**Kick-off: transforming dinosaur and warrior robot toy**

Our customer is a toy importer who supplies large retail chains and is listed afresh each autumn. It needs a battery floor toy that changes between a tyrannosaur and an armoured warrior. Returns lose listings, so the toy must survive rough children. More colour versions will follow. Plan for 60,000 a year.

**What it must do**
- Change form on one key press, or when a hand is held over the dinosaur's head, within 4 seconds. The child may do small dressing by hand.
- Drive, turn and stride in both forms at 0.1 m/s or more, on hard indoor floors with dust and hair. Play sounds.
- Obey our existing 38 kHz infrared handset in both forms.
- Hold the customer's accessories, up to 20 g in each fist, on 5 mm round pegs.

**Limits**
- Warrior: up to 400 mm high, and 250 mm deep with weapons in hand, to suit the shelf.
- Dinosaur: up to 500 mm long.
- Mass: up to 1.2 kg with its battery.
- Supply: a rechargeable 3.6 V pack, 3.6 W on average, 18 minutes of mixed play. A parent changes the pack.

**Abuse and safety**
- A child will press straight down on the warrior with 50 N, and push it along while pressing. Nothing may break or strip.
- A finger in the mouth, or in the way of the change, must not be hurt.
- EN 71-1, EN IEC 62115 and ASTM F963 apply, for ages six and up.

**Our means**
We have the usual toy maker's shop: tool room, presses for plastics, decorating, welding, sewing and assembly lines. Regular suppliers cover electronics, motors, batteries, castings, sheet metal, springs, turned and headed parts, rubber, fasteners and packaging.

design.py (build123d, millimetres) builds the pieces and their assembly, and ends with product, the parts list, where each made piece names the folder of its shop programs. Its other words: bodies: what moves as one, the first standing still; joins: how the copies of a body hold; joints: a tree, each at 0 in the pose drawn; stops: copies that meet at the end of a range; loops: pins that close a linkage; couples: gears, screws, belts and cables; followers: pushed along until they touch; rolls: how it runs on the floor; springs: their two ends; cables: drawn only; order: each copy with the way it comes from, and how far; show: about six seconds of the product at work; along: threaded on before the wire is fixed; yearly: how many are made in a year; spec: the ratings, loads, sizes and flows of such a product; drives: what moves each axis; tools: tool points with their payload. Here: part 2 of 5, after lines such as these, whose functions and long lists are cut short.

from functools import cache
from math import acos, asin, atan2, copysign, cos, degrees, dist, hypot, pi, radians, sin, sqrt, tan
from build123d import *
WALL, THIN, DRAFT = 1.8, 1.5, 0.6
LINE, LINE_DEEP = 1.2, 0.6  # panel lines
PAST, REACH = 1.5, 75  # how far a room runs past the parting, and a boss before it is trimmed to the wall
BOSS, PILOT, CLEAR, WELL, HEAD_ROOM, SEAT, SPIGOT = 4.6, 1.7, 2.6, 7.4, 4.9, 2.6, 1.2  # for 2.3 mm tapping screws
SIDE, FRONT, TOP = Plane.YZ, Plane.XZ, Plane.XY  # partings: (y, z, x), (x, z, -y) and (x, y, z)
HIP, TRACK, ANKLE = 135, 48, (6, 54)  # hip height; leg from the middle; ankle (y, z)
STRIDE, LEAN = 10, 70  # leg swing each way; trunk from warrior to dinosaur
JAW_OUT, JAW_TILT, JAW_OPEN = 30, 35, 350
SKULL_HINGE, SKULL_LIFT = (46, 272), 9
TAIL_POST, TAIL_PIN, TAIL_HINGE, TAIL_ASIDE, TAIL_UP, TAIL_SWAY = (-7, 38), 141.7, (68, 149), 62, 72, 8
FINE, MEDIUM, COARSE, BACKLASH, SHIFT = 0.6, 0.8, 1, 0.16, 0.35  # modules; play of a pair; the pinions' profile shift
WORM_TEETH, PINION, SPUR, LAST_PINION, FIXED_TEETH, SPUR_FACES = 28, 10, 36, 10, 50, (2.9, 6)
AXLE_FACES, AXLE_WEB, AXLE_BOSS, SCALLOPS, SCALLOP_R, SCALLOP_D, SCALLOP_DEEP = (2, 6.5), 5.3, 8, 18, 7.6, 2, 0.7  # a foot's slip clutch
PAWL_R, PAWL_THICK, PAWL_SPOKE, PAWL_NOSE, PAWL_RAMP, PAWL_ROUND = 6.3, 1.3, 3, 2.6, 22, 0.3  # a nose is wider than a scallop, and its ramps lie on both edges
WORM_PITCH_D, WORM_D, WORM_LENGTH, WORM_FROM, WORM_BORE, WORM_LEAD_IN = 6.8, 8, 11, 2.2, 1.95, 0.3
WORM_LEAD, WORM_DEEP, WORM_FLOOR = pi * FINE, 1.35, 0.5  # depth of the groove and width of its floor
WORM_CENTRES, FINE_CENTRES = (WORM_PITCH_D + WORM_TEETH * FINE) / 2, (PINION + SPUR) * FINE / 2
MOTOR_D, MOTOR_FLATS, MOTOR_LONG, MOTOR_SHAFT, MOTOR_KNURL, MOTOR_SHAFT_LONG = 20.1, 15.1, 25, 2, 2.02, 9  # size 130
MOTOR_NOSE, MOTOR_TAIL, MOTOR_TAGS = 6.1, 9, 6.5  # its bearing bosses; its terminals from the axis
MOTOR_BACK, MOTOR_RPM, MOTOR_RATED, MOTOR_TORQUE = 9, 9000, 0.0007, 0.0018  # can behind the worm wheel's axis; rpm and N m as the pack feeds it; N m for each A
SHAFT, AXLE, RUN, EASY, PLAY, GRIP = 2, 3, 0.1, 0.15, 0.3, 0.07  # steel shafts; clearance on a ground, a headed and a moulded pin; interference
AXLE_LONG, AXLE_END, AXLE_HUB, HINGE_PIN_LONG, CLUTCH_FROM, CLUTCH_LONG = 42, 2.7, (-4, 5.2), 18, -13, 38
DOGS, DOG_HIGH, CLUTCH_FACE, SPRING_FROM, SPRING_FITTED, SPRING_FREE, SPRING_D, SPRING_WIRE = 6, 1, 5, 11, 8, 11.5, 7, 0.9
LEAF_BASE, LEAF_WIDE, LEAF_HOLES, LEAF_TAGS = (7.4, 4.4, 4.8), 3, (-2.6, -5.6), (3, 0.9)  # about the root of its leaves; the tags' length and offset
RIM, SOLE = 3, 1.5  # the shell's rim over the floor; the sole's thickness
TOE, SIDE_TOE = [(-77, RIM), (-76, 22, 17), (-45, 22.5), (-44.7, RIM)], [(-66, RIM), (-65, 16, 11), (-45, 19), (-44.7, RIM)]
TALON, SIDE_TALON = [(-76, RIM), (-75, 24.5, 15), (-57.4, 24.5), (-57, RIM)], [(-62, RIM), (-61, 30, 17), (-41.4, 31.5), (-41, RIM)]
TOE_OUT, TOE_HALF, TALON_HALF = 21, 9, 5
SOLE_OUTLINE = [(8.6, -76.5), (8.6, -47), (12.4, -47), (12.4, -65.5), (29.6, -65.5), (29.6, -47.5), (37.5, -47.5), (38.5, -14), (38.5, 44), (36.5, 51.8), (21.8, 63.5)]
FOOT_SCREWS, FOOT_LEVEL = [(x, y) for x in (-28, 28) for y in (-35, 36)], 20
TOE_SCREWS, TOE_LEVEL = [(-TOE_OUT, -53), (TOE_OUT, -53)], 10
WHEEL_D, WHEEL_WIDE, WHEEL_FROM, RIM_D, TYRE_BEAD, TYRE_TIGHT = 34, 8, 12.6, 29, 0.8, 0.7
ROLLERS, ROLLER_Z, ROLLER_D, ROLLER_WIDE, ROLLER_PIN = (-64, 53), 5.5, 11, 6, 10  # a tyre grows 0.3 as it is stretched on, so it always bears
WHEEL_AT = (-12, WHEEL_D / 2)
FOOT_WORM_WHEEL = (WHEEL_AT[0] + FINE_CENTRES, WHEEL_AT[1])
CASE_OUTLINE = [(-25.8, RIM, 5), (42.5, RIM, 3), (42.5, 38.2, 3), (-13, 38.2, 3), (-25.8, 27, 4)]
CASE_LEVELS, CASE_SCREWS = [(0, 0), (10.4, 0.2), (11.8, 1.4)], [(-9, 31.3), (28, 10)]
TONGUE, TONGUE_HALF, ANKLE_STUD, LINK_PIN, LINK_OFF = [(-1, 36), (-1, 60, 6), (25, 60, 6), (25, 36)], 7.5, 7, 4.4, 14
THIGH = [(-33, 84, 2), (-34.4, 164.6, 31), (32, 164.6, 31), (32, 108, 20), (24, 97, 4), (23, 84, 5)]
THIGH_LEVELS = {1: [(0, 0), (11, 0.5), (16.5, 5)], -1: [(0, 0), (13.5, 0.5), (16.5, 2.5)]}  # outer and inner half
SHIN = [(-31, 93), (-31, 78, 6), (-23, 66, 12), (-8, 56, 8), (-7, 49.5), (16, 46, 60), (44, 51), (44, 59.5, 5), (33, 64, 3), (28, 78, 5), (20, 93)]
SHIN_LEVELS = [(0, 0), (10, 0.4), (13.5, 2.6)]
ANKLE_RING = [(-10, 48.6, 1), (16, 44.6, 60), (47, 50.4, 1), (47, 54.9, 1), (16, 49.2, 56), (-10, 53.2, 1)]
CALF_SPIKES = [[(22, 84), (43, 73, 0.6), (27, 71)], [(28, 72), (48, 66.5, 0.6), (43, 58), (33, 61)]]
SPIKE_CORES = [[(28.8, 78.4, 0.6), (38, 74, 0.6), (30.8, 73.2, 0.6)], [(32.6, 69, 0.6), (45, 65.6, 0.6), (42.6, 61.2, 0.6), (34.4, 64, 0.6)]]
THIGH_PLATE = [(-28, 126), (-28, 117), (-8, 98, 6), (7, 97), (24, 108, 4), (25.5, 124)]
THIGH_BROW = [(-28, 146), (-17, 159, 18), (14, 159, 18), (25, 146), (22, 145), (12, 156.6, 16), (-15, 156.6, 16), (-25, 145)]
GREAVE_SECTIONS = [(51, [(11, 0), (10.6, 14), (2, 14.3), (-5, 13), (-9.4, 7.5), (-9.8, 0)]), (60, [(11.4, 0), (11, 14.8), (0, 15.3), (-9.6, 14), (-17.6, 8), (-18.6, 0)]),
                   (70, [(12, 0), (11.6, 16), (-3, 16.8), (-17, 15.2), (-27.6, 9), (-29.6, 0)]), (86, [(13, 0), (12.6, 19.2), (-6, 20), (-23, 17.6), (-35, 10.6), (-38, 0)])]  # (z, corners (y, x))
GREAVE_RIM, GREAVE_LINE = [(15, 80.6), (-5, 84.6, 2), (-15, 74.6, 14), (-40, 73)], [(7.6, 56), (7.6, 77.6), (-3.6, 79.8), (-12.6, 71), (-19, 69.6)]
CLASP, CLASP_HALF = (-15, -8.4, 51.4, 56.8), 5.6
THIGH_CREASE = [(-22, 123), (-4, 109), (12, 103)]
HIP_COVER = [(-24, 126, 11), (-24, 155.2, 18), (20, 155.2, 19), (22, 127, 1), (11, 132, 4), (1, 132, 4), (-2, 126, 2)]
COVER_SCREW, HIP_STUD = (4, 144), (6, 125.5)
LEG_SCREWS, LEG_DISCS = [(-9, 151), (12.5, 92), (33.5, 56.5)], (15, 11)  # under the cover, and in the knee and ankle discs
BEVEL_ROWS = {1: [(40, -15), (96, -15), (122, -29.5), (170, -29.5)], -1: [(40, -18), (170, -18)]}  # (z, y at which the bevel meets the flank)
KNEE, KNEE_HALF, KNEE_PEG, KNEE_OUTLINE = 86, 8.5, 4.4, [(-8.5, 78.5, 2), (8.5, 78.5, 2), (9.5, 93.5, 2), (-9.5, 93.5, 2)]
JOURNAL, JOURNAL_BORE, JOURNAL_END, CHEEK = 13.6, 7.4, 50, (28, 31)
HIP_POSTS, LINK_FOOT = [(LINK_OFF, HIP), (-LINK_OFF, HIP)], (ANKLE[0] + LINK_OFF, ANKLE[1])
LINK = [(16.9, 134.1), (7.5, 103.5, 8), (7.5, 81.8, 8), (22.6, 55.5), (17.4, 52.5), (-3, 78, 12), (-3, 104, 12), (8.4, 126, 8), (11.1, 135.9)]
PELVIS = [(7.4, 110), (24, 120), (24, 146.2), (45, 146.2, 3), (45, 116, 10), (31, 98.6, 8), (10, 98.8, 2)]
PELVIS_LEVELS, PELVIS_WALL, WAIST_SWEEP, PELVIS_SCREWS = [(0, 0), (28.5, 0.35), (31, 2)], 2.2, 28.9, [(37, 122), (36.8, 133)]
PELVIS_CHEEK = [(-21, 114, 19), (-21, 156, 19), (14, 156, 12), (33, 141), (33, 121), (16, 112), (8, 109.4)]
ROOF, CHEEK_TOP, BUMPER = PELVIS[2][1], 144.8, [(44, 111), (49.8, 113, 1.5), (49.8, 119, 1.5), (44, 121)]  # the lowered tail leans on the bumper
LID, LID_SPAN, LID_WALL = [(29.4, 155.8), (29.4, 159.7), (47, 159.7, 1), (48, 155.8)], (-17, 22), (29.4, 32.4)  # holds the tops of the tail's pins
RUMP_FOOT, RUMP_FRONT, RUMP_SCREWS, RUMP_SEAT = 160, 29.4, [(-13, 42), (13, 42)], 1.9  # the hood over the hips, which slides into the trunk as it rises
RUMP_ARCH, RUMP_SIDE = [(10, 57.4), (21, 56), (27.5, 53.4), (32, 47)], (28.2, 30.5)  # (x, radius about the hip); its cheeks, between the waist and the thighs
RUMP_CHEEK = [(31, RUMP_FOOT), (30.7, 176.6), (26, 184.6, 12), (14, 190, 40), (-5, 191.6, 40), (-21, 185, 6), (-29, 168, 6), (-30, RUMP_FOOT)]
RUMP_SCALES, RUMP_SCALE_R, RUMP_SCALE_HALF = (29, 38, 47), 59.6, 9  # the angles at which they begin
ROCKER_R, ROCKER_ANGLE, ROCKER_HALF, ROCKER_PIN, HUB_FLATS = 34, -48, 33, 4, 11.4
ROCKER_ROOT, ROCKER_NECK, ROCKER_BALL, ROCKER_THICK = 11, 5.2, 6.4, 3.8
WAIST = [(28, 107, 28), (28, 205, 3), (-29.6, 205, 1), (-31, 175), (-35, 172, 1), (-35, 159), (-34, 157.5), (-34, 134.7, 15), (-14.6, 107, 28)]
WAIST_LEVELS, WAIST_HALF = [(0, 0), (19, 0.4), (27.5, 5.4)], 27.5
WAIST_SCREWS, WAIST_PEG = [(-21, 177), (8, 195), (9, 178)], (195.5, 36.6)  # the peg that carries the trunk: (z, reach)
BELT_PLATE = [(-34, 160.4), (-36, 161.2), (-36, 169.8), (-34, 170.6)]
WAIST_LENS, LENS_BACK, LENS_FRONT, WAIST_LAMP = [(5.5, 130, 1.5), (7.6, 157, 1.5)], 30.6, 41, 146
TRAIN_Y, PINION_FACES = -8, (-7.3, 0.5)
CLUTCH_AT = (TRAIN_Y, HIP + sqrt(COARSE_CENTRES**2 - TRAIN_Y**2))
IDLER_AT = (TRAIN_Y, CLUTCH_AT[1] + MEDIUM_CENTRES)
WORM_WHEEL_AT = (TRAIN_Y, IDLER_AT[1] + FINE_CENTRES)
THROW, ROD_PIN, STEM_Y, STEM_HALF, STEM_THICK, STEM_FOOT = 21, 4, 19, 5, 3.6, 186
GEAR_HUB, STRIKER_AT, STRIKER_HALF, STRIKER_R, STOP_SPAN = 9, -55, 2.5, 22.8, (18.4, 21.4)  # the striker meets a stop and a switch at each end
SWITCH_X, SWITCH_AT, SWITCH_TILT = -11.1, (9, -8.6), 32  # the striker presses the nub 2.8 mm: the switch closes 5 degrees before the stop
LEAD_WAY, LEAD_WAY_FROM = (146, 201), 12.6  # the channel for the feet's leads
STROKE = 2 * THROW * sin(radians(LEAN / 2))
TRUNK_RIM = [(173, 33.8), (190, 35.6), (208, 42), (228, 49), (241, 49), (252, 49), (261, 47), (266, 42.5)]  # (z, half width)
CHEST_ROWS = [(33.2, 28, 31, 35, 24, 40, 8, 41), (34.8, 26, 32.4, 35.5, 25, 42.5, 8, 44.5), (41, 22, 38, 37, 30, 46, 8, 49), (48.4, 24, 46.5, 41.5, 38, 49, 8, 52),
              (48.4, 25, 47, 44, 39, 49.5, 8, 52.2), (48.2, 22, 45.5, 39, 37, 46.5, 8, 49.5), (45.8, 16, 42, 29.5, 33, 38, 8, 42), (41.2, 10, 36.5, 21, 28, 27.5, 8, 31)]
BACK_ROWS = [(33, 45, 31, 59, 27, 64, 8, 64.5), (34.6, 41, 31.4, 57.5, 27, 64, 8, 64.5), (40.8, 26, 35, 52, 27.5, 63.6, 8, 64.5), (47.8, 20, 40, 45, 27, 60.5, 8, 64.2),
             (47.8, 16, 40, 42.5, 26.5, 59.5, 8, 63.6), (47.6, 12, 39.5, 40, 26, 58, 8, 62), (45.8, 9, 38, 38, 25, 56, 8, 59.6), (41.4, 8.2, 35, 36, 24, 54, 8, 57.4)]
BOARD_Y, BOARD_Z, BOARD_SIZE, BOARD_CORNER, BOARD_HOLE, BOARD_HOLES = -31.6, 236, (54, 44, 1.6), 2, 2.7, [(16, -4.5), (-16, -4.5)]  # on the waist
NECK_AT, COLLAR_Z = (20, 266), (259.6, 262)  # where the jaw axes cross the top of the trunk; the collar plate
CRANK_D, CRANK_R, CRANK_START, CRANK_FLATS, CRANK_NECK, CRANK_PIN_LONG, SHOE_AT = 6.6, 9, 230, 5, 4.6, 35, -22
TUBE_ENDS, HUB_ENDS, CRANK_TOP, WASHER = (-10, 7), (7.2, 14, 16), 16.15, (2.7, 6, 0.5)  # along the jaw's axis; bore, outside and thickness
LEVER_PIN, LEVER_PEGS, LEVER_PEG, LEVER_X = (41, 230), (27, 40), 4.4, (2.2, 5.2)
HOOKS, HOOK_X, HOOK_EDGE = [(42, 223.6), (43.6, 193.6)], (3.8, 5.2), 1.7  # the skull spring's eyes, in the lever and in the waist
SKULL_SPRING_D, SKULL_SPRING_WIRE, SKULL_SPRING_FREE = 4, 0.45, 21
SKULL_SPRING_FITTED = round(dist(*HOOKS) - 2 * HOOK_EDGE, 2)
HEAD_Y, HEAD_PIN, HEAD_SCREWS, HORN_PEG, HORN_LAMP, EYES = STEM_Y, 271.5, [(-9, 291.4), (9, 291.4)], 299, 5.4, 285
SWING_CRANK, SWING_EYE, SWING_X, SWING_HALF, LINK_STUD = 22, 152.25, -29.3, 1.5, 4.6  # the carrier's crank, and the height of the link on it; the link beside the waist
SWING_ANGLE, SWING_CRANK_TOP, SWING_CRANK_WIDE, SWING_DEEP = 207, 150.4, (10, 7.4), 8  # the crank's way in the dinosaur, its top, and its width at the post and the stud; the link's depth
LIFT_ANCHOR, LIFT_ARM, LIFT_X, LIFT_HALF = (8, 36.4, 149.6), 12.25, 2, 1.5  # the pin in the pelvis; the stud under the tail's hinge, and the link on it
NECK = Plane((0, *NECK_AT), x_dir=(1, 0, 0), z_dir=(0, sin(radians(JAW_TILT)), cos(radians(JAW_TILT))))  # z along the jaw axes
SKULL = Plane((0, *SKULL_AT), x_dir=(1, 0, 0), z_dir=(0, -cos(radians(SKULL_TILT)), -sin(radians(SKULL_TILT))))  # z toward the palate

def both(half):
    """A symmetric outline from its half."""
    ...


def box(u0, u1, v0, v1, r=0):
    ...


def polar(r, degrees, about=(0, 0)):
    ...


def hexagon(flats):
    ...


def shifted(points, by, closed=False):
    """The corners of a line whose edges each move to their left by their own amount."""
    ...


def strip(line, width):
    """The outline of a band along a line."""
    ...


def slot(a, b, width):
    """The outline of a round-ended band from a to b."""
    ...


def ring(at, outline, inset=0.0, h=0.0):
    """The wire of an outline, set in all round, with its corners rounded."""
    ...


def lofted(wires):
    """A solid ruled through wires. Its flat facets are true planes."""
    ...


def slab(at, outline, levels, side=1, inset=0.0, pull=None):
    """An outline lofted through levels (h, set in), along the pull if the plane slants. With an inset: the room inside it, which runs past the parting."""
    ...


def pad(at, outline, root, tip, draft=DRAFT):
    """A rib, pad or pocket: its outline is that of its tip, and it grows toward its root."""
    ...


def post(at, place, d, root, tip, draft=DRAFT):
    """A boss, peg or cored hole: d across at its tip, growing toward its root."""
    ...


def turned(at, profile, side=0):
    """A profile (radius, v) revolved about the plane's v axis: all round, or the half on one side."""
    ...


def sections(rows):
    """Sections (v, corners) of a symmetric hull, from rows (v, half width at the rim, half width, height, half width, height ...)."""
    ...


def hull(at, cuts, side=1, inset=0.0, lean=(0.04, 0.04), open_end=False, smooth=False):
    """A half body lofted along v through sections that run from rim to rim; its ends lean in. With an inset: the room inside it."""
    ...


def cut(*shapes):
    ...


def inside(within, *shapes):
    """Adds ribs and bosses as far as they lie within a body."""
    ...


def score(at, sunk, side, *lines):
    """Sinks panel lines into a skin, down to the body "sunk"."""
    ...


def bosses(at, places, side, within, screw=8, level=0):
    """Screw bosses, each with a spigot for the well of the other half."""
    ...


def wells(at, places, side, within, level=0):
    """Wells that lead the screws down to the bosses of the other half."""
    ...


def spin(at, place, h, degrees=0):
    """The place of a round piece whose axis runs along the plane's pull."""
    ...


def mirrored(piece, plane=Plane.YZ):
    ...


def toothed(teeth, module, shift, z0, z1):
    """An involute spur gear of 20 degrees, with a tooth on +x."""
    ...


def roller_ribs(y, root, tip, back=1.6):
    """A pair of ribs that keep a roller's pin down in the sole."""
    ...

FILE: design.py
def toe(profile, x, half, inset=0.0):
    """A claw: its side profile, with flanks that lean in."""
    outline = [(p[0], p[1] - 5 * (p[1] == RIM), *p[2:]) for p in profile]
    side_view = Solid.extrude(Face(ring(SIDE, outline, inset, x - 20)), (40, 0, 0))
    ahead = [(x - half + inset, RIM - PAST * bool(inset)), (x + half - inset, RIM - PAST * bool(inset)), (x + half - inset - 1, 40), (x - half + inset + 1, 40)]
    return (side_view & pad(FRONT, ahead, 30, 90, 0)).solid()


def toes_skin(inset=0.0):
    claws = [toe(TOE, 0, TOE_HALF, inset), toe(TALON, 0, TALON_HALF, inset)]
    for x in (TOE_OUT, -TOE_OUT):
        claws += [toe(SIDE_TOE, x, TOE_HALF, inset), toe(SIDE_TALON, x, TALON_HALF, inset)]
    return claws


def make_toes():
    with BuildPart() as toes:
        add([*toes_skin(), pad(TOP, box(-TOE_OUT, TOE_OUT, -46.8, -45.4), RIM, 18.4)])
        score(TOP, toe(TALON, 0, TALON_HALF, 0.5), 1, [(0, -59), (0, -70)], [(-2.4, -70.4), (2.4, -70.4)])
        cut(*toes_skin(THIN))
        inside(toe(TOE, 0, TOE_HALF, 0.7), *roller_ribs(ROLLERS[0], 25, ROLLER_Z + 1.1))
        for place in TOE_SCREWS:
            talon = toe(SIDE_TALON, place[0], TALON_HALF, 0.7)
            inside(talon, pad(TOP, box(place[0] - 6, place[0] + 6, place[1] - 1, place[1] + 1), 35, 16.6))  # ties the boss to the walls
            bosses(TOP, [place], 1, talon, level=TOE_LEVEL)
    return toes.part


def make_sole():
    with BuildPart() as sole:
        add(pad(TOP, both(SOLE_OUTLINE), RIM, RIM - SOLE, 2))
        for y in ROLLERS:
            add(pad(TOP, box(-6.4, 6.4, y - 3, y + 3), RIM, ROLLER_Z + 1))
            cut(pad(TOP, box(-3.3, 3.3, y - 6, y + 6), 9, 0, 0), pad(SIDE, [(y - 1.05, 9), (y - 1.05, 4.45, 1.05), (y + 1.05, 4.45, 1.05), (y + 1.05, 9)], -5.1, 5.1, 0))
        for s in (1, -1):
            add([pad(TOP, box(s * 12, s * 13.4, 14, 36), RIM, 7), *(pad(TOP, box(s * 2, s * 9, y, y + 1.4), RIM, 7) for y in (-27.4, 42.7))])  # the gear case's seat
            cut(pad(TOP, box(s * (WHEEL_FROM - 0.6), s * (WHEEL_FROM + WHEEL_WIDE + 0.8), WHEEL_AT[0] - 11, WHEEL_AT[0] + 11, 1), 4, 0, 0))
        above = pad(TOP, box(-50, 50, -90, 90), RIM - 1, 30, 0)
        wells(TOP, FOOT_SCREWS, -1, above, level=FOOT_LEVEL)
        wells(TOP, TOE_SCREWS, -1, above, level=TOE_LEVEL)
    return sole.part


def case_skin(side, inset=0.0):
    return slab(SIDE, CASE_OUTLINE, CASE_LEVELS, side, inset)


def bearing(place, d, side, within, face, floor, cored=False):
    """A boss that ends at face, with a hole for a steel shaft as far as floor. A long one is cored from outside."""
    inside(within, post(SIDE, place, d + 3, side * 30, side * face))
    cut(post(SIDE, place, d + RUN / 2, side * (face - 1), side * floor, 0.5))
    if cored:
        cut(post(SIDE, place, d + 0.2, side * 30, side * (floor + 1.4)))


def foot_case(side):
    """Half of the gear case in a foot, with the tongue that makes the ankle."""
    y, z = FOOT_WORM_WHEEL
    front, rear, axis, link = y + MOTOR_BACK, y + MOTOR_BACK + MOTOR_LONG, z + WORM_CENTRES, LINK_FOOT
    with BuildPart() as case:
        add([case_skin(side), pad(SIDE, TONGUE, 0, side * TONGUE_HALF)])
        cut(case_skin(side, THIN), pad(SIDE, [(0.6, 30), (0.6, 43), (-3, 43.5), (-3, 65), (28, 65), (28, 43.5), (23.4, 43), (23.4, 30)], -side, side * 5))
        within = case_skin(side, THIN / 2)
        inside(within, pad(SIDE, box(front - 1.55, front - 0.15, axis - 5.6, 38), side * 12, 0), pad(SIDE, box(rear + 0.15, rear + 1.55, axis - 8, 38), side * 12, 0),
               pad(SIDE, box(front + 3, front + 22, axis - 9, axis - MOTOR_FLATS / 2 - 0.15), side * 12, side * 1.5))  # two bulkheads and a bed for the motor
        cut(post(FRONT, (0, axis), MOTOR_NOSE + 0.04, 2 - front, -front, 0), post(FRONT, (0, axis), MOTOR_TAIL + 0.04, -rear, -rear - 2, 0))  # its bosses set the worm's centre distance
        cut(pad(SIDE, box(rear, rear + 2, axis - 1.3, axis + 1.3), -side, side * (MOTOR_TAGS + 1)))
        bearing(FOOT_WORM_WHEEL, SHAFT, side, within, 6.7 if side > 0 else 1.7, 10.3)
        bearing(WHEEL_AT, AXLE + EASY - RUN, side, within, 0.2 + (AXLE_BOSS if side > 0 else -AXLE_HUB[0]), 13)
        add(post(SIDE, WHEEL_AT, 10.8, side * 11.5, side * (WHEEL_FROM + 2.4)) - post(SIDE, WHEEL_AT, 7.8, side * 16, side * 11))  # a collar in the wheel's dished side, which keeps hair off the axle
        cut(post(SIDE, ANKLE, ANKLE_STUD + 0.15, side * 9, side * 4), pad(SIDE, box(26, 40.6, 35, 40), -side, side * 2.4))
        if side < 0:
            add([post(SIDE, link, 6.4, -6, -1.7), post(SIDE, link, LINK_PIN - 0.1, -2, 6.5)])
            cut(post(SIDE, link, 2.4, -9, -3))
            wells(SIDE, CASE_SCREWS, side, within)
        else:
            add(post(SIDE, link, 6.6, 6, 1.7))
            cut(post(SIDE, link, LINK_PIN, 1, 9))
            bosses(SIDE, CASE_SCREWS, side, within)
    return case.part


def make_foot_case_left():
    return foot_case(1)


def make_foot_case_right():
    return foot_case(-1)


def make_wheel():
    bore, seat = (AXLE_END - GRIP) / 2, RIM_D / 2
    with BuildPart() as wheel:  # dished from both sides, with a ridge that keeps the tyre on
        add(turned(FRONT, [(bore + 0.3, 0), (3.4, 0), (3.5, 3.2), (seat - 1.7, 3.2), (seat - 1.6, 0), (seat - 0.05, 0), (seat, 2.5), (seat + TYRE_BEAD, 4), (seat, 5.5), (seat - 0.05, WHEEL_WIDE),
                           (seat - 1.6, WHEEL_WIDE), (seat - 1.7, 4.8), (3.5, 4.8), (3.4, WHEEL_WIDE), (bore, WHEEL_WIDE), (bore, 0.3)]))
    return wheel.part


def make_tyre():
    seat = (RIM_D - TYRE_TIGHT) / 2
    with BuildPart() as tyre:  # stretched over the rim
        add(turned(FRONT, [(seat - 0.05, 0), (WHEEL_D / 2 - 0.1, 0, 1.2), (WHEEL_D / 2, WHEEL_WIDE / 2), (WHEEL_D / 2 - 0.1, WHEEL_WIDE, 1.2), (seat - 0.05, WHEEL_WIDE), (seat, 5.5), (seat + TYRE_BEAD, 4), (seat, 2.5)]))
    return tyre.part


def make_roller():
    bore, half = (SHAFT + RUN) / 2, ROLLER_WIDE / 2
    with BuildPart() as roller:  # crowned, so that it skids in a turn
        add(turned(FRONT, [(bore, -half), (2.4, -half), (2.6, -1), (3.6, -1), (3.8, -half + 0.4), (4.8, -half + 0.4), (ROLLER_D / 2 + 0.07, 0, 6),
                           (4.8, half - 0.4), (3.8, half - 0.4), (3.6, 1), (2.6, 1), (2.4, half), (bore, half)]))
    return roller.part


# ---------------------------------------------------------------- gears; z runs along the shaft, from the gear case's parting

def make_worm():
    core, flank = WORM_D / 2 - WORM_DEEP, (WORM_DEEP + 0.1) * tan(radians(20))
    section = Face(ring(FRONT, [(core, -WORM_FLOOR / 2), (WORM_D / 2 + 0.1, -WORM_FLOOR / 2 - flank), (WORM_D / 2 + 0.1, WORM_FLOOR / 2 + flank), (core, WORM_FLOOR / 2)]))
    groove = Solid.sweep(section, Edge.make_helix(WORM_LEAD, WORM_LEAD, WORM_PITCH_D / 2), is_frenet=True)
    with BuildPart() as worm:  # single start, right hand
        Cylinder(WORM_D / 2, WORM_LENGTH, align=(Align.CENTER, Align.CENTER, Align.MIN), rotation=(0, 0, 90))
        for turn in range(-1, round(WORM_LENGTH / WORM_LEAD) + 1):
            cut(Pos(0, 0, turn * WORM_LEAD) * groove)
        cut(post(TOP, (0, 0), WORM_BORE, -1, WORM_LENGTH + 1, 0), post(TOP, (0, 0), 1, 0, WORM_LEAD_IN + (WORM_BORE - 1) / 2, 45))
    return worm.part


def dished(z0, z1, hub, rim):
    """The recesses that leave a gear a web between its hub and its rim."""
    deep = (z1 - z0 - THIN) / 2
    cut(*(turned(FRONT, [(hub, z), (rim, z), (rim - 0.1, z + way * deep), (hub + 0.1, z + way * deep)]) for z, way in ((z0, 1), (z1, -1))))


def make_worm_wheel():
    with BuildPart() as gear:
        add([toothed(WORM_TEETH, FINE, 0, -1.5, 1.5), toothed(PINION, FINE, SHIFT, 1.5, 6.5)])
        dished(-1.5, 1.5, 4.2, 6.3)
        cut(post(TOP, (0, 0), SHAFT + RUN, -2, 7, 0))
    return gear.part


def make_axle_gear():
    with BuildPart() as gear:  # free on the axle; the hub's pawls lie in its scallops
        add([toothed(SPUR, FINE, -SHIFT, *AXLE_FACES), post(TOP, (0, 0), 9, AXLE_WEB, AXLE_BOSS)])
        cut(post(TOP, (0, 0), 2 * SCALLOP_R, 0, AXLE_WEB, 0), post(TOP, (0, 0), AXLE + EASY, 0, AXLE_BOSS, 0))
        cut(*(post(TOP, scallop(360 / SCALLOPS * k), SCALLOP_D, 0, AXLE_WEB, 0) for k in range(SCALLOPS)))
    return gear.part


def scallop(angle):
    return polar(SCALLOP_R + SCALLOP_DEEP - SCALLOP_D / 2, angle)


def make_axle_hub():
    """Drives the axle. Two of its four greased pawls point each way, so they click over at about 0.14 N m, twice what a tyre grips, whichever way the toy is pressed down and pushed."""
    low, (end, high), pitch, (centre, _) = AXLE_FACES[0] + 0.1, AXLE_HUB, 360 / SCALLOPS, scallop(0)
    mouth, slope, back = (SCALLOP_R**2 + centre**2 - SCALLOP_D**2 / 4) / (2 * centre), tan(radians(PAWL_RAMP)), PAWL_R - PAWL_THICK / 2
    tip = mouth + sqrt(SCALLOP_R**2 - mouth**2) * slope - 0.01
    nose = pad(TOP, both([(PAWL_NOSE / 2, back, PAWL_ROUND), (PAWL_NOSE / 2, tip - PAWL_NOSE / 2 * slope, PAWL_ROUND), (0, tip, PAWL_ROUND)]), low, high, 0)
    bow = Solid.revolve(Face(ring(FRONT, box(back, back + PAWL_THICK, low, high))), 180 - 2 * pitch, Axis.Z)
    with BuildPart() as hub:
        add([pad(TOP, box(-PAWL_SPOKE / 2, PAWL_SPOKE / 2, -PAWL_R, PAWL_R), low, high, 0), *(Rot(0, 0, turn + pitch) * bow for turn in (0, 180))])
        fillet(hub.edges().filter_by(Axis.Z).filter_by_position(Axis.X, -PAWL_SPOKE, PAWL_SPOKE), PAWL_ROUND)
        add([Rot(0, 0, turn + way * pitch) * nose for turn in (90, 270) for way in (1, -1)])
        add([post(TOP, (0, 0), 6.2, low, end), post(TOP, (0, 0), 6.2, low, high, 0)])
        cut(post(TOP, (0, 0), AXLE - GRIP, end - 1, high + 1, 0), post(TOP, (0, 0), 2, end, end + 0.8, 45))
    return hub.part


def make_idler():
    with BuildPart() as gear:
        add([toothed(SPUR, FINE, -SHIFT, *SPUR_FACES), toothed(PINION, MEDIUM, SHIFT, SPUR_FACES[1], 11.5), post(TOP, (0, 0), 5, 3, 2.3)])
        dished(*SPUR_FACES, 5.4, 8.4)
        cut(post(TOP, (0, 0), SHAFT + RUN, 2, 12, 0))
    return gear.part


def dogs(reach):
    """The clutch's ramped teeth."""
    ramp = [(-1.3, CLUTCH_FACE - 0.2), (1.3, CLUTCH_FACE - 0.2), (0.4, CLUTCH_FACE + DOG_HIGH), (-0.4, CLUTCH_FACE + DOG_HIGH)]
    return [Rot(0, 0, 360 / DOGS * k) * pad(SIDE, ramp, 2.8 - (reach > 5) * 0.2, reach, 0) for k in range(DOGS)]


def make_clutch_pinion():
    with BuildPart() as gear:
        add([toothed(LAST_PINION, COARSE, SHIFT, *PINION_FACES), post(TOP, (0, 0), 6, -7, -8), post(TOP, (0, 0), 9.6, PINION_FACES[1], CLUTCH_FACE, 1), *dogs(4.5)])
        cut(post(TOP, (0, 0), AXLE - GRIP, -9, 7, 0))
    return gear.part


def make_clutch_gear():
    with BuildPart() as gear:
        add([toothed(SPUR, MEDIUM, -SHIFT, 7, SPRING_FROM), post(TOP, (0, 0), 10, 7, CLUTCH_FACE)])
        dished(7, SPRING_FROM, 5.3, 11.2)
        cut(*dogs(6), post(TOP, (0, 0), AXLE + RUN, 4, 12, 0))
    return gear.part


def make_clutch_spring():
    with BuildPart() as spring:
        Cylinder(SPRING_D / 2, SPRING_FITTED, align=(Align.CENTER, Align.CENTER, Align.MIN))
        Cylinder(SPRING_D / 2 - SPRING_WIRE, SPRING_FITTED, align=(Align.CENTER, Align.CENTER, Align.MIN), mode=Mode.SUBTRACT)
    return spring.part


def make_clutch_collar():
    with BuildPart() as collar:  # its nose centres the spring, and a boss of the waist backs it against creep
        add([post(TOP, (0, 0), 8.6, 0, 2.8), post(TOP, (0, 0), 4.9, 0, -3)])
        cut(post(TOP, (0, 0), AXLE - GRIP, -4, 4, 0))
    return collar.part


def make_fixed_gear():
    """Keyed to the pelvis: the trunk walks round it. Its pin works the head's rod, and its striker ends the trunk's travel."""
    pin = polar(THROW, LEAN / 2)
    with BuildPart() as gear:
        add(toothed(FIXED_TEETH, COARSE, -SHIFT, -7.5, -0.5))
        dished(-7.5, -0.5, GEAR_HUB, THROW - 1)
        add([post(TOP, (0, 0), 2 * GEAR_HUB, -4, -17.6, 0.5), pad(TOP, strip([polar(r, STRIKER_AT) for r in (GEAR_HUB - 1.5, STRIKER_R)], 2 * STRIKER_HALF), -4, -17.6, 0.5)])
        add([post(TOP, pin, 4.2, -4, -7.5), post(TOP, pin, 6, -4, STEM_THICK / 2 + 0.4), post(TOP, pin, ROD_PIN, 0, 5.6)])
        cut(slab(TOP.offset(-9), hexagon(HUB_FLATS + 0.02), [(0, 0), (0.9, 0), (8.1, -0.07), (8.7, -0.6)], -1), post(TOP, (0, 0), JOURNAL_BORE + 2, 0, -10), post(TOP, (0, 0), HUB_FLATS + 1.6, 0, -7), post(TOP, pin, 1.5, -9, 0.6))
    return gear.part


# ---------------------------------------------------------------- legs and pelvis

def bevel(side, inset):
    """What is taken off the front of a leg half, down to a narrow edge over the knee."""
    wires = []
    for z, crease in BEVEL_ROWS[side]:
        near, far = shifted([(KNEE_HALF - 1, -36), (17.5, crease)], [inset] * 2)
        wires.append(Wire.make_polygon([(side * x, y, z) for x, y in (near, far, (30, far[1]), (30, -45), (near[0], -45))]))
    return lofted(wires)


def thigh_skin(side, inset=0.0):
    return (slab(SIDE, THIGH, THIGH_LEVELS[side], side, inset) - bevel(side, inset)).solid()


def shin_skin(side, inset=0.0):
    return (slab(SIDE, SHIN, SHIN_LEVELS, side, inset) - bevel(side, inset)).solid()


def greave_skin(side, inset=0.0):
    """The shin's armour, which flares from the ankle to a curved rim."""
    flare = hull(SIDE, GREAVE_SECTIONS, side, inset, lean=(0.015, 0.015))
    return (flare & pad(SIDE, [(y, z - inset * 1.2, *r) for y, z, *r in GREAVE_RIM] + [(-40, 45), (15, 45)], -side * 2, side * 22, 2)).solid()


def rocker_place():
    return polar(ROCKER_R, ROCKER_ANGLE, (0, HIP))


@cache
def leg_half(side):
    """The outer (1) or inner (-1) half of the left leg, about its own parting."""
    face, shin = THIGH_LEVELS[side][-1][0], SHIN_LEVELS[-1][0]
    with BuildPart() as leg:
        add([thigh_skin(side), shin_skin(side), slab(SIDE, ANKLE_RING, [(0, 0), (13.5, 0.2), (15, 0.9)], side), greave_skin(side), pad(SIDE, box(*CLASP, 1), 0, side * CLASP_HALF)])
        add([slab(SIDE, spike, [(0, 0), (8, 0.15), (9.6, 1)], side) for spike in CALF_SPIKES])
        score(SIDE, greave_skin(side, LINE_DEEP), side, GREAVE_LINE)
        add([post(SIDE, place, d, side * 10, side * top, 8) for place, d, top in zip(LEG_SCREWS[1:], LEG_DISCS, (face + (side > 0) * 1.4 - (side < 0) * 0.3, shin + 1.4))])
        if side > 0:
            add([pad(SIDE, THIGH_PLATE, face - 3, face + 1, 5), pad(SIDE, THIGH_BROW, face - 3, face + 0.9, 5), post(SIDE, HIP_STUD, 8, face, face + 2.4, 20)])
            score(SIDE, thigh_skin(side, LINE_DEEP), side, [(-36, 132), (-26, 132)], [(-30, 113), (-10, 94), (4, 93)])
            cut(pad(SIDE, strip(THIGH_CREASE, LINE), face + 2, face + 1 - LINE_DEEP, 0))
        cut(thigh_skin(side, WALL), shin_skin(side, WALL), greave_skin(side, WALL + 0.1), pad(SIDE, box(-4.6, 31, 40, 55), -side, side * (TONGUE_HALF + 0.6)))
        cut(*(pad(SIDE, core, -side, side * 7.6) for core in SPIKE_CORES))
        thigh, lower = thigh_skin(side, WALL / 2), shin_skin(side, WALL / 2)
        inside(lower + greave_skin(side, WALL / 2), post(SIDE, ANKLE, 10, side * 20, side * (TONGUE_HALF + 0.15)))
        add(post(SIDE, ANKLE, ANKLE_STUD - 0.05, side * 9, side * 4.5))
        cut(post(SIDE, ANKLE, 3.6, 0, side * 11))
        cut(Pos(0, 0, KNEE) * post(FRONT, (0, 0), KNEE_PEG + 0.1, 40, 28, 0))  # for the knee cap
        if side > 0:
            wells(SIDE, LEG_SCREWS[:2], side, thigh)
            wells(SIDE, LEG_SCREWS[2:], side, lower)
            inside(thigh, post(SIDE, COVER_SCREW, BOSS, 20, 9))
            cut(post(SIDE, COVER_SCREW, PILOT, 17, 10.5))
        else:
            bosses(SIDE, LEG_SCREWS[:2], side, thigh)
            bosses(SIDE, LEG_SCREWS[2:], side, lower)
            inside(thigh, post(SIDE, (0, HIP), JOURNAL + 3.8, -20, -2))
            cut(post(SIDE, (0, HIP), JOURNAL + 0.2, -20, JOURNAL_END - TRACK))
            for way in (0, 180):  # arcs for the pelvis's posts; their ends stop the stride
                cut(pad(SIDE, slot(*(polar(LINK_OFF - 0.1, way + s * STRIDE, (0, HIP)) for s in (1, -1)), 7.2), -20, -12, 0))
            cut(pad(rocker_frame(), box(-ROCKER_BALL / 2 - 0.1, ROCKER_BALL / 2 + 0.1, -2.7, 3.2, 0.8), -20, -12, 0))
    return leg.part


def make_left_leg_outer():
    return leg_half(1)


def make_left_leg_inner():
    return leg_half(-1)


def make_right_leg_outer():
    return mirrored(leg_half(1))


def make_right_leg_inner():
    return mirrored(leg_half(-1))


@cache
def make_left_hip_cover():
    levels = [(0, 0), (1.6, 0.2), (3.8, 2.2)]
    with BuildPart() as cover:
        add(slab(SIDE, HIP_COVER, levels))
        cut(slab(SIDE, HIP_COVER, levels, inset=THIN))
        add([post(SIDE, COVER_SCREW, WELL, 3, 0), post(SIDE, LEG_SCREWS[0], HEAD_ROOM - 0.2, 3, -1.5)])  # the peg plugs a screw well and clocks the cover
        cut(post(SIDE, COVER_SCREW, HEAD_ROOM, 5, 1.4), post(SIDE, COVER_SCREW, CLEAR, -1, 2, 0), post(SIDE, LEG_SCREWS[0], 2.2, -2, 2))
    return cover.part


def make_right_hip_cover():
    return mirrored(make_left_hip_cover())


def make_knee_cap():
    at, levels = FRONT.offset(33.7), [(0, 0), (3, 0.3), (5.5, 2.4)]
    with BuildPart() as cap:
        add([slab(at, KNEE_OUTLINE, levels), slab(at, box(-3.6, 3.6, 82, 88.4, 1.6), [(5, 0), (6.1, 0.4)])])
        cut(slab(at, KNEE_OUTLINE, levels, inset=THIN), pad(at, box(-12, 12, 89.5, 90.6), 6, 4.9, 0))
        add(post(at, (0, KNEE), KNEE_PEG - 0.1, 4.5, -4))
        cut(post(at, (0, KNEE), 2, -5, 4))
    return cap.part


def make_leg_link():
    ends = HIP_POSTS[0], LINK_FOOT
    with BuildPart() as link:  # keeps the sole level, and is cranked round the knee's screw
        add([pad(SIDE, LINK, -1.5, 1.5), *(post(SIDE, end, 8, -1.5, 1.5) for end in ends)])
        cut(*(post(SIDE, end, LINK_PIN + EASY, -2, 2, 0) for end in ends))
    return link.part


def make_hip_retainer():
    with BuildPart() as plate:  # about the hip's axis, from the end of the journal
        add([pad(TOP, slot((-LINK_OFF, 0), (LINK_OFF, 0), 8), 0, 2), post(TOP, (0, 0), JOURNAL + 4.4, 0, 2), post(TOP, (0, 0), JOURNAL + 4.3, 0, -3.8)])
        cut(post(TOP, (0, 0), JOURNAL + 0.3, -4, 0), post(TOP, (0, 0), JOURNAL_BORE + 1, -1, 3, 0))
        with Locations((-LINK_OFF, 0), (LINK_OFF, 0)):
            Cylinder(CLEAR / 2, 10, mode=Mode.SUBTRACT)
    return plate.part


def rocker_frame():
    """The rocker's pivot is this plane's v axis: it points away from the hip."""
    return Plane((0, *rocker_place()), x_dir=(0, *polar(1, ROCKER_ANGLE - 90)), z_dir=(1, 0, 0))


def waist_room(more, root, tip):
    r = WAIST_SWEEP + more
    return pad(SIDE, [(-r - 1, HIP - r), (r, HIP - r, r), (r, 175), (-r - 1, 175)], root, tip)


def pin_holes(top=RUMP_FOOT + 1):
    """For the tail's post and the lift link's anchor, which are pressed in through the lid, and for the rump's screws."""
    return [*(post(TOP, place, AXLE - GRIP, top, low, 0) for place, low in ((TAIL_POST, LID[0][1] - 0.2), (LIFT_ANCHOR[:2], TAIL_PIN - 0.1))), *(post(TOP, place, PILOT, top, LID[0][1] - 0.2, 0) for place in RUMP_SCREWS)]


def post_hole(top=ROOF + 1):
    return post(TOP, TAIL_POST, AXLE + RUN / 2, top, TAIL_PIN - 0.1, 0)


def lid():
    """Over the tail's post, on a wall that stands clear of the carrier's sweep."""
    right, left = LID_SPAN
    add([pad(SIDE, LID, 0, left), pad(SIDE, LID, 0, right), pad(SIDE, box(LID_WALL[0] + 0.1, LID_WALL[1] - 0.1, ROOF - 1, LID[0][1] + 1), 0, left - 0.2)])

def pelvis_half(side):
    """The fixed link between the legs: a box behind the waist, and a cheek with the hip's hollow journal."""
    hip, rocker, (near, far) = (0, HIP), rocker_frame(), CHEEK
    with BuildPart() as pelvis:
        add([slab(SIDE, PELVIS, PELVIS_LEVELS, side), pad(SIDE, PELVIS_CHEEK, side * near, side * far), pad(SIDE, BUMPER, 0, side * 3)])
        cut(slab(SIDE, PELVIS, PELVIS_LEVELS, side, PELVIS_WALL) - waist_room(WALL + 0.3, side * 33, -side * 2))
        cut(waist_room(0, -side, side * near))
        within = slab(SIDE, PELVIS, PELVIS_LEVELS, side, WALL / 2)
        inside(within, pad(rocker, box(-5, 5, 3.1, 4.9), side * 32, 0), pad(SIDE, box(29.6, 46, TAIL_PIN - 1.9, TAIL_PIN - 0.25), side * 32, 0))
        cut(turned(rocker, box(0, (ROCKER_PIN + 0.15) / 2, -6, 6)), pad(rocker, box(-9.4, 9.4, -2.6, 2.3, 1), side * 33, side * 27, 1))
        add([post(SIDE, hip, JOURNAL, side * far, side * JOURNAL_END), post(SIDE, hip, JOURNAL + 4, side * far, side * (far + 0.35), 0)])
        for place in HIP_POSTS:
            add([post(SIDE, place, 5.8, side * far, side * (TRACK - 1.7), 1), post(SIDE, place, LINK_PIN - 0.05, side * (TRACK - 2), side * JOURNAL_END)])
            cut(post(SIDE, place, PILOT, side * (JOURNAL_END + 1), side * (JOURNAL_END - 7)), post(SIDE, place, 3, side * (near - 1), side * (JOURNAL_END - 8.5)))
        stub = JOURNAL + 0.15
        add([post(SIDE, hip, stub, side * near, side * 18.5), post(SIDE, hip, stub - 1.6, side * 18.5, side * 17.7, 45)])  # the trunk's journal, with its lead-in
        if side > 0:
            lid()
            cut(*pin_holes())
            bosses(SIDE, PELVIS_SCREWS, side, within)
        else:
            add(slab(SIDE.offset(-18), [(u, v + HIP) for u, v in hexagon(HUB_FLATS)], [(0, -0.08), (8, 0), (8.9, 0.7)]))
            cut(pad(SIDE, [(-25, CHEEK_TOP), (23, CHEEK_TOP), (24.4, ROOF - 0.3), (40, ROOF - 0.3), (40, 160), (-25, 160)], -far - 1, 0.5 - near, 0))  # for the swing link
            cut(post_hole())
            wells(SIDE, PELVIS_SCREWS, side, within)
        cut(post(SIDE, hip, JOURNAL_BORE, side * (JOURNAL_END + 1), side * 25), post(SIDE, hip, JOURNAL_BORE, -side * 1, side * 25))
    return pelvis.part


def make_pelvis_left():
    return pelvis_half(1)


def make_pelvis_right():
    return pelvis_half(-1)


def rump_skin(inset=0.0, arch=RUMP_ARCH):
    """An arch about the hip, between its foot, its front and its sides."""
    about_hip, half = Plane((0, 0, HIP), x_dir=(0, 1, 0), z_dir=(0, 0, -1)), RUMP_SIDE[1] - inset
    line = shifted([(r, x) for x, r in both(arch)[len(arch):] + arch], [inset] * 2 * len(arch))
    drum = turned(about_hip, [(20, line[0][1]), *line, (20, line[-1][1])])
    return (drum & slab(TOP.offset(RUMP_FOOT), box(-half, half, RUMP_FRONT + inset, 70), [(-PAST * bool(inset), 0), (30, 0.32)])).solid()


def make_rump():
    inner, outer = RUMP_SIDE
    with BuildPart() as rump:
        add(rump_skin())
        for start in RUMP_SCALES:
            (y, z), *ridge = (polar(r, start + a, (0, HIP)) for r, a in ((RUMP_SCALE_R, 0), (RUMP_SCALE_R - 0.4, 4), (RUMP_ARCH[0][1] - 0.3, 8), (54, 8)))
            scale = [(y + 0.3, max(z - 6, RUMP_FOOT)), (y, z), *ridge, (y - 4, max(z - 6, RUMP_FOOT))]
            add(pad(SIDE, scale, -12, 12, 0) & pad(TOP, box(-RUMP_SCALE_HALF + 3, RUMP_SCALE_HALF - 3, 20, 60), RUMP_FOOT, 190, 5))
        cut(rump_skin(WALL))
        for s in (1, -1):
            add(pad(SIDE, RUMP_CHEEK, s * 26, s * 33, 0) & pad(FRONT, [(s * inner, RUMP_FOOT), (s * (outer - 0.05), RUMP_FOOT), (s * (outer - 0.4), 192), (s * (inner + 0.35), 192)], -40, 40, 0))
        inside(rump_skin(WALL / 2), *(post(TOP, place, WELL, 190, RUMP_FOOT) for place in RUMP_SCREWS))
        add([post(TOP, place, 5, RUMP_FOOT + 1, LID[1][1] + 0.12) for place in RUMP_SCREWS])
        cut(*(hole for place in RUMP_SCREWS for hole in (post(TOP, place, HEAD_ROOM, 190, RUMP_FOOT + RUMP_SEAT), post(TOP, place, CLEAR, RUMP_FOOT - 1, RUMP_FOOT + 3, 0))))
    return rump.part


def make_rocker():
    """Sends one leg back as the other goes forward. It lies along x, and its pivot along z."""
    half = ROCKER_THICK / 2
    arms = both([(4, -ROCKER_ROOT / 2), (ROCKER_HALF - 4, -ROCKER_NECK / 2), (ROCKER_HALF, -ROCKER_NECK / 2), (ROCKER_HALF, ROCKER_NECK / 2), (ROCKER_HALF - 4, ROCKER_NECK / 2), (4, ROCKER_ROOT / 2)])
    with BuildPart() as rocker:
        for s in (1, -1):
            add([pad(TOP, arms, 0, s * half), post(TOP, (0, 0), 6, 0, s * 2.8), post(TOP, (0, 0), ROCKER_PIN, 0, s * 4.6, 0)])
            add(Pos(s * ROCKER_HALF, 0, 0) * turned(FRONT, [(0, -half), (ROCKER_BALL / 2 - 0.45, -half), (ROCKER_BALL / 2 + 0.1, 0, 4), (ROCKER_BALL / 2 - 0.45, half), (0, half)]))
        cut(post(TOP, (0, 0), 1.8, -6, 6, 0))
    return rocker.part


# ---------------------------------------------------------------- waist: the gear case of the change

def waist_skin(side, inset=0.0):
    return slab(SIDE, WAIST, WAIST_LEVELS, side, inset)


def striker_frame(end):
    """The striker in the warrior (1) or the dinosaur (-1), as the waist sees it: x runs outward, and the stop lies at -y."""
    return spin(SIDE, (0, HIP), SWITCH_X, STRIKER_AT - LEAN * (end < 0)) * Rot(90 + 90 * end, 0, 0)


def switch_frame(end):
    return striker_frame(end) * Pos(*SWITCH_AT) * Rot(0, 0, SWITCH_TILT)


def on_side(frame, u, v):
    return tuple((frame * Pos(u, v)).position)[1:]


def swing_stud():
    """On the waist, as far from the carrier's crank in the warrior as in the dinosaur."""
    warrior, dinosaur = (polar(SWING_CRANK, SWING_ANGLE - aside, TAIL_POST) for aside in (TAIL_ASIDE, 0))
    y = (dist(warrior, (SWING_X, 0))**2 - dist(dinosaur, (SWING_X, 0))**2) / (2 * (warrior[1] + dinosaur[1]))
    return y, HIP + y / tan(radians(LEAN / 2))


def board_pilot(side, mouth=1):
    x, z = BOARD_HOLES[side < 0]
    return post(FRONT, (x, BOARD_Z + z), PILOT, mouth - BOARD_Y, -BOARD_Y - 5, 0)


def waist_half(side):
    motor, front = TRAIN_Y - WORM_CENTRES, WORM_WHEEL_AT[1] + MOTOR_BACK
    tower, tower_levels = box(motor - 9.3, motor + 9.3, front - 2, front + MOTOR_LONG + 1.7, 2), CASE_LEVELS
    guide = box(STEM_Y - STEM_HALF - 2, STEM_Y + STEM_HALF + 2, 203, 221, 1)
    (lug_x, lug_z), edge, face = BOARD_HOLES[0], BOARD_Z - BOARD_SIZE[1] / 2 - 0.15, BOARD_Y + 0.2
    with BuildPart() as waist:
        add([waist_skin(side), slab(SIDE, tower, tower_levels, side), pad(SIDE, guide, 0, side * 3.8)])
        add(pad(SIDE, box(face, face + 5.6, BOARD_Z + lug_z - 2.4, BOARD_Z + lug_z + 2.4, 0.8), 0, side * (lug_x + 3)))  # the board is screwed to this lug, and stands on the ledge below
        add(pad(SIDE, [(face - 1.8, edge - 1.4), (motor - 8, edge - 1.4), (motor - 8, edge + 1.4), (face, edge + 1.4), (face, edge), (face - 1.8, edge)], 0, side * 10))
        cut(board_pilot(side))
        add(post(SIDE, (0, WAIST_PEG[0]), 6, side * 26, side * WAIST_PEG[1]))
        add(turned(Plane((0, -32.2, 135), x_dir=(0, 0, 1), z_dir=(0, 1, 0)), [(0, 0), (3.9, 0), (3.6, side * 18.5, 3.4), (0, side * 18.5)]))  # belt stud
        add(pad(SIDE, BELT_PLATE, 0, side * 13))
        add([pad(SIDE, strip([polar(r, a, (-12, 142)) for r in (13, 19.5)], 2.6), side * 20, side * (WAIST_HALF - 0.6), 6) & waist_skin(side, -1) for a in (140, 162, 184, 206)])
        score(SIDE, waist_skin(side, LINE_DEEP), side, [(-36, 159), (-16, 159)], [(-27, 160), (-27, 171)])
        cut(waist_skin(side, WALL), post(SIDE, (0, WAIST_PEG[0]), 3, side * 40, side * WAIST_HALF))
        cut(pad(SIDE, box(motor - MOTOR_FLATS / 2 - 0.05, motor + MOTOR_FLATS / 2 + 0.05, front - 0.05, front + MOTOR_LONG + 0.05), -side, side * (MOTOR_D / 2 + 0.15)))
        cut(pad(SIDE, box(motor - 4.6, motor + 4.6, 200, 240), -side, side * 4.6), pad(SIDE, box(motor - 5.2, motor + 5.2, front + 20, 240), -side, side * 7.6), pad(SIDE, box(motor, TRAIN_Y + 7, 200, front + 1), -side, side * 2.2))
        cut(pad(SIDE, box(STEM_Y - STEM_HALF - 0.1, STEM_Y + STEM_HALF + 0.1, 200, 230), -side, side * (STEM_THICK / 2 + 0.1), 0))
        cut(pad(FRONT, both([(u + 0.1, v + way * 0.1, r) for (u, v, r), way in zip(WAIST_LENS, (-1, 1))]), 25, 45, 0))
        cut(pad(SIDE, box(-3, 3.4, 200, 210), -side, side * 20))  # for the leads
        within = waist_skin(side, WALL / 2)
        inside(within, pad(SIDE, box(0.1 - LENS_BACK, 1.5 - LENS_BACK, 149, 155), side * 28, side * 5), post(SIDE, (0, HIP), JOURNAL + 5, side * 30, side * 18))
        cut(post(SIDE, (0, HIP), JOURNAL + 0.15 + PLAY, side * 30, side * 17))  # greased; it bears 0.2 MPa at 5 rpm
        bearing(WORM_WHEEL_AT, SHAFT, side, within, 6.7 if side > 0 else 1.7, 12.3 if side > 0 else 8.3, True)
        bearing(IDLER_AT, SHAFT, side, within, 11.7 if side > 0 else -2.1, 17.3 if side > 0 else 3.3, True)
        bearing(CLUTCH_AT, AXLE, side, within, 22 if side > 0 else 8.2, 25.3 if side > 0 else 13.3, side < 0)
        if side > 0:
            inside(within, pad(SIDE, box(STEM_Y - 0.6, STEM_Y + 0.6, 110, 190), 28, 5.9))  # keeps the rod on its pins
            add(post(SIDE, (0, HIP), JOURNAL + 4, 18.5, -0.3) - post(SIDE, (0, HIP), JOURNAL + 1, -1, 19) - pad(SIDE, box(-10, 10, HIP - 1, HIP + 10), -1, 19))  # keeps the fixed gear on; open above, for the leads
            inside(within, *(pad(SIDE, box(s * 1.1, s * 2.5, *LEAD_WAY), 28, LEAD_WAY_FROM) for s in (1, -1)))
            hook = HOOKS[1]
            add(pad(SIDE, [(27, hook[1] - 7), (hook[0] + HOOK_EDGE, hook[1] - 2.4, 1), (hook[0] + HOOK_EDGE, hook[1] + HOOK_EDGE - 0.15, 1), (27, hook[1] + HOOK_EDGE - 0.15)], 0, HOOK_X[1]))  # for the skull spring
            cut(pad(SIDE, box(hook[0] - 3, hook[0] + 3, hook[1] - 1.2, hook[1] + 3), -1, HOOK_X[0]), post(SIDE, hook, 1.2, 3, 6, 0))
            bosses(SIDE, WAIST_SCREWS, side, within)
        else:
            add(post(SIDE, swing_stud(), LINK_STUD, 1 - WAIST_HALF, SWING_X - 1.9))
            seat = SWITCH_X - LEAF_BASE[2] / 2
            for end in (1, -1):  # the stops, which also carry the end switches
                pins = [on_side(switch_frame(end), u, 0) for u in LEAF_HOLES]
                stop = [on_side(striker_frame(end), u, v) for u, v, _ in box(*STOP_SPAN, -24, -STRIKER_HALF - 0.06)]
                inside(within, pad(SIDE, stop, -28, seat), *(post(SIDE, pin, 3.8, -28, seat) for pin in pins))
                add([post(SIDE, pin, 1.85, seat - 1, seat + 4.4, 0.5) for pin in pins])
            wells(SIDE, WAIST_SCREWS, side, within)
    return waist.part


def make_waist_left():
    return waist_half(1)


def make_waist_right():
    return waist_half(-1)


def lamp_socket(at, place, root, mouth):
    """A tube in which a 3 mm lamp is cemented."""
    add(post(at, place, 5.4, root, mouth))
    cut(post(at, place, 3 + RUN / 2, mouth - 1, mouth + 4.4, 0))


def make_waist_lens():
    at, levels = FRONT.offset(LENS_BACK), [(0, 0), (8.5, 0.3), (LENS_FRONT - LENS_BACK, 1.6)]
    with BuildPart() as lens:
        add([slab(at, both(WAIST_LENS), levels), pad(at, box(-9.6, 9.6, 142, 155, 1), 0, 1.3)])
        cut(slab(at, both(WAIST_LENS), levels, inset=THIN))
        lamp_socket(at, (0, WAIST_LAMP), 9.5, 4)
    return lens.part


def rod_ends():
    return polar(THROW, LEAN / 2, (0, HIP)), (STEM_Y, STEM_FOOT)


def make_head_rod():
    with BuildPart() as rod:
        add([pad(SIDE, strip(rod_ends(), 5), 2.4, 5.4), *(post(SIDE, end, 7.4, 2.4, 5.4) for end in rod_ends())])
        cut(*(post(SIDE, end, ROD_PIN + 0.2, 2, 6, 0) for end in rod_ends()))
    return rod.part


def lever_slot():
    """Where the skull lever's pin lies on the slider's cam, with the skull down and with it lifted."""
    reach = Vector(*LEVER_PIN) - Vector(*SKULL_HINGE)
    lifted = reach.rotate(Axis.Z, -SKULL_LIFT) + Vector(*SKULL_HINGE)
    return LEVER_PIN, (lifted.X, lifted.Y + STROKE)


def on_neck(across, along):
    """(y, z) of a point given across and along the jaw axes."""
    return tuple(NECK.from_local_coords((0, across, along)))[1:]


def make_slider():
    """Carries the head. Its fork turns the jaw cranks. Its cam only lifts the skull: a spring lowers it, and yields to a finger."""
    middle, (low, high) = CRANK_R * sin(radians(CRANK_START)), (Vector(*p) for p in lever_slot())
    way = (low - high).normalized()
    top, tip = high - way * 0.7, low + way * 10
    stem = [(STEM_Y - STEM_HALF, STEM_FOOT - 4, 4), (STEM_Y + STEM_HALF, STEM_FOOT - 4, 4), (STEM_Y + STEM_HALF, HEAD_PIN + 4, 2), (STEM_Y - STEM_HALF, HEAD_PIN + 4, 2),
            (STEM_Y - STEM_HALF, 256), (-2.4, 258.4), (-5, 253.6), (5.6, 246.2), (STEM_Y - STEM_HALF, 246.2)]
    cam = [(STEM_Y + 2, 247), (29, 245.5), (low.X - 4, low.Y - 5, 3), (low.X + 7, low.Y - 4, 2), (high.X + 3.8, 262.5, 3), (STEM_Y + 2, 262.5)]
    with BuildPart() as slider:
        add([pad(SIDE, cam, 0, STEM_THICK / 2, 0), pad(SIDE, cam, 0, -STEM_THICK)])
        for s in (1, -1):
            add([pad(SIDE, stem, 0, s * STEM_THICK / 2, 0), post(SIDE, (STEM_Y, HEAD_PIN), 3.8, 0, s * 5.5)])
            for way in (1, -1):
                add(pad(SIDE, [on_neck(middle + way * across, SHOE_AT + along) for across, along in ((3.15, -1.7), (6.1, -1.7), (6.1, 1.7), (3.15, 1.7))], 0, s * 28.5, 0.5))
            cut(pad(SIDE, box(STEM_Y - 3, STEM_Y + 3, STEM_FOOT + 6, 243, 2), s * 3, s * 0.8))
        add([post(SIDE, (STEM_Y, STEM_FOOT), 6, 1, 2.2), post(SIDE, (STEM_Y, STEM_FOOT), ROD_PIN, 1, 5.6)])
        cut(pad(SIDE, slot((tip.X, tip.Y), (top.X, top.Y), ROD_PIN + 0.04), 3, -1.2, 0), pad(SIDE, [(tip.X, tip.Y), (top.X, top.Y), (top.X - 2.4, top.Y), (top.X - 2.4, tip.Y)], 3, -1.2, 0))
    return slider.part


def make_shoe():
    with BuildPart() as shoe:  # slides in the fork, and along a jaw crank's pin
        add(pad(SIDE, both([(5, -3.2), (5, -1.9), (3, -1.9), (3, 1.9), (5, 1.9), (5, 3.2)]), -2.9, 2.9, 0))
        cut(shoe_bore())
    return shoe.part


def shoe_bore(top=4):
    return post(TOP, (0, 0), AXLE + EASY, top, -3.2, 0)


def make_jaw_crank():
    """About the jaw's axis, with its arm along +x."""
    low, high = TUBE_ENDS[0] - 0.2, HUB_ENDS[0]
    with BuildPart() as crank:
        add([pad(TOP, [(-4.6, -4.6, 4.6), (CRANK_R + 3, -2.7, 2.7), (CRANK_R + 3, 2.7, 2.7), (-4.6, 4.6, 4.6)], low, low - 3), post(TOP, (CRANK_R, 0), 5.6, low - 1, low - 7)])
        add([post(TOP, (0, 0), CRANK_D, low, high), pad(TOP, hexagon(CRANK_FLATS), high, HUB_ENDS[1]), post(TOP, (0, 0), CRANK_NECK, HUB_ENDS[1], CRANK_TOP)])
        cut(post(TOP, (0, 0), 3.2, low - 4, 4), post(TOP, (0, 0), PILOT, CRANK_TOP + 1, 7.6), post(TOP, (CRANK_R, 0), AXLE - GRIP, -20, 0, 0))
    return crank.part


def collar_plate(span=COLLAR_Z):
    return pad(TOP, box(-60, 60, -40, 80), *span, 0).moved(NECK.location.inverse())


def make_collar():
    """The top of the trunk, with the jaws' bearings and the skull's hinge. It is drawn along the jaw axes."""
    plate, above = collar_plate(), collar_plate((sum(COLLAR_Z) / 2, 300))
    outline = both([(30, -24.6), (40, -19.3), (44.3, -16.1), (44.3, -11.3), (40.2, -10.2), (35, 8), (26, 26.5), (17, 28.4)])
    opening = both([(15.4, -15.4), (17.4, -13.4), (33.6, -13.4), (35.4, -11.6), (35.4, -2.6), (19.4, -2.6), (19.4, 6), (15.6, 12.6), (5.2, 13.2), (5.2, 32)])
    _, across, along = NECK.to_local_coords(Vector(0, *SKULL_HINGE))
    ear = pad(SIDE, [(across - 7, 0.4), (across + 7, 10.2), (across + 7, along + 4.6, 7), (across - 7, along + 4.6, 7)], -12, 12, 0)
    with BuildPart() as collar:
        inside(plate, pad(TOP, outline, -27, 17))
        cut(pad(TOP, opening, 18, -20))
        for s in (1, -1):
            inside(above, post(TOP, (s * JAW_OUT, 0), 10.4, *TUBE_ENDS))
            add([post(TOP, (s * JAW_OUT, 0), 10.2, -2, TUBE_ENDS[0]), pad(TOP, box(s * 5.85, s * 8.6, across - 4, across + 4), 0, 24) & ear])
            cut(post(TOP, (s * JAW_OUT, 0), CRANK_D + 0.15, -20, HUB_ENDS[0]))
        cut(collar_hinge())
    return collar.part


def collar_hinge(reach=10):
    _, *place = NECK.to_local_coords(Vector(0, *SKULL_HINGE))
    return post(SIDE, place, AXLE - GRIP, reach, -10, 0)


def on_skull(along, ahead):
    return tuple(SKULL.from_local_coords((0, along, ahead)))[1:]


def make_skull_lever():
    pegs, (near, far), (y, z) = [on_skull(s, 0) for s in LEVER_PEGS], LEVER_X, HOOKS[0]
    blade = [(41.2, 273.6), (51, 271.8), (57.6, 289, 4), (48.6, 311.8, 3.6), (41.8, 309, 3.6), (49.4, 289.4)]
    with BuildPart() as lever:  # its blade is as wide as its hub, and cored from both sides
        add([post(SIDE, SKULL_HINGE, 10.6, near, s * far) for s in (1, -1)])
        add([pad(SIDE, blade, near, s * (far - 0.05)) for s in (1, -1)])
        for s in (1, -1):
            add([post(SIDE, peg, LEVER_PEG, s * 4, s * 7.3) for peg in pegs])
            cut(*(pad(SIDE, slot(*ends, 3.6), s * 6, s * 1) for ends in (((48.4, 278.4), (53.3, 289.6)), (on_skull(31.8, 0), on_skull(35.2, 0)))), *(post(SIDE, peg, 2.2, s * 8, s * 1) for peg in pegs))
        add(pad(SIDE, [(41, 271.4), (51, 271.4), (50.6, 248, 8), (y + HOOK_EDGE, z - HOOK_EDGE + 0.1, 1.6), (y - 1.6, z - HOOK_EDGE + 0.1, 1.4), (LEVER_PIN[0] - 3.6, LEVER_PIN[1] - 1, 3), (41.6, 249, 8)], near, far))
        add(post(SIDE, LEVER_PIN, ROD_PIN, 3, -0.9, 0))
        cut(post(SIDE, SKULL_HINGE, AXLE + EASY, -6, 6, 0), pad(SIDE, box(y - 4, y + 4, z - 3, z + 1.6), 1, HOOK_X[0], 0), post(SIDE, (y, z), 1.2, 3, 6, 0))
    return lever.part


def make_skull_spring():
    with BuildPart() as spring:  # pulls with 1.6 to 2.3 N
        Cylinder(SKULL_SPRING_D / 2, SKULL_SPRING_FITTED, align=(Align.CENTER, Align.CENTER, Align.MIN))
        Cylinder(SKULL_SPRING_D / 2 - SKULL_SPRING_WIRE, SKULL_SPRING_FITTED, align=(Align.CENTER, Align.CENTER, Align.MIN), mode=Mode.SUBTRACT)
    return spring.part


# ---------------------------------------------------------------- chest and back

def trunk_skin(side, inset=0.0):
    """The chest (1) or the back (-1)."""
    rows = [(*rim, *row) for rim, row in zip(TRUNK_RIM, CHEST_ROWS if side > 0 else BACK_ROWS)]
    return hull(FRONT, sections(rows), side, inset, lean=(0.015, 0.015))
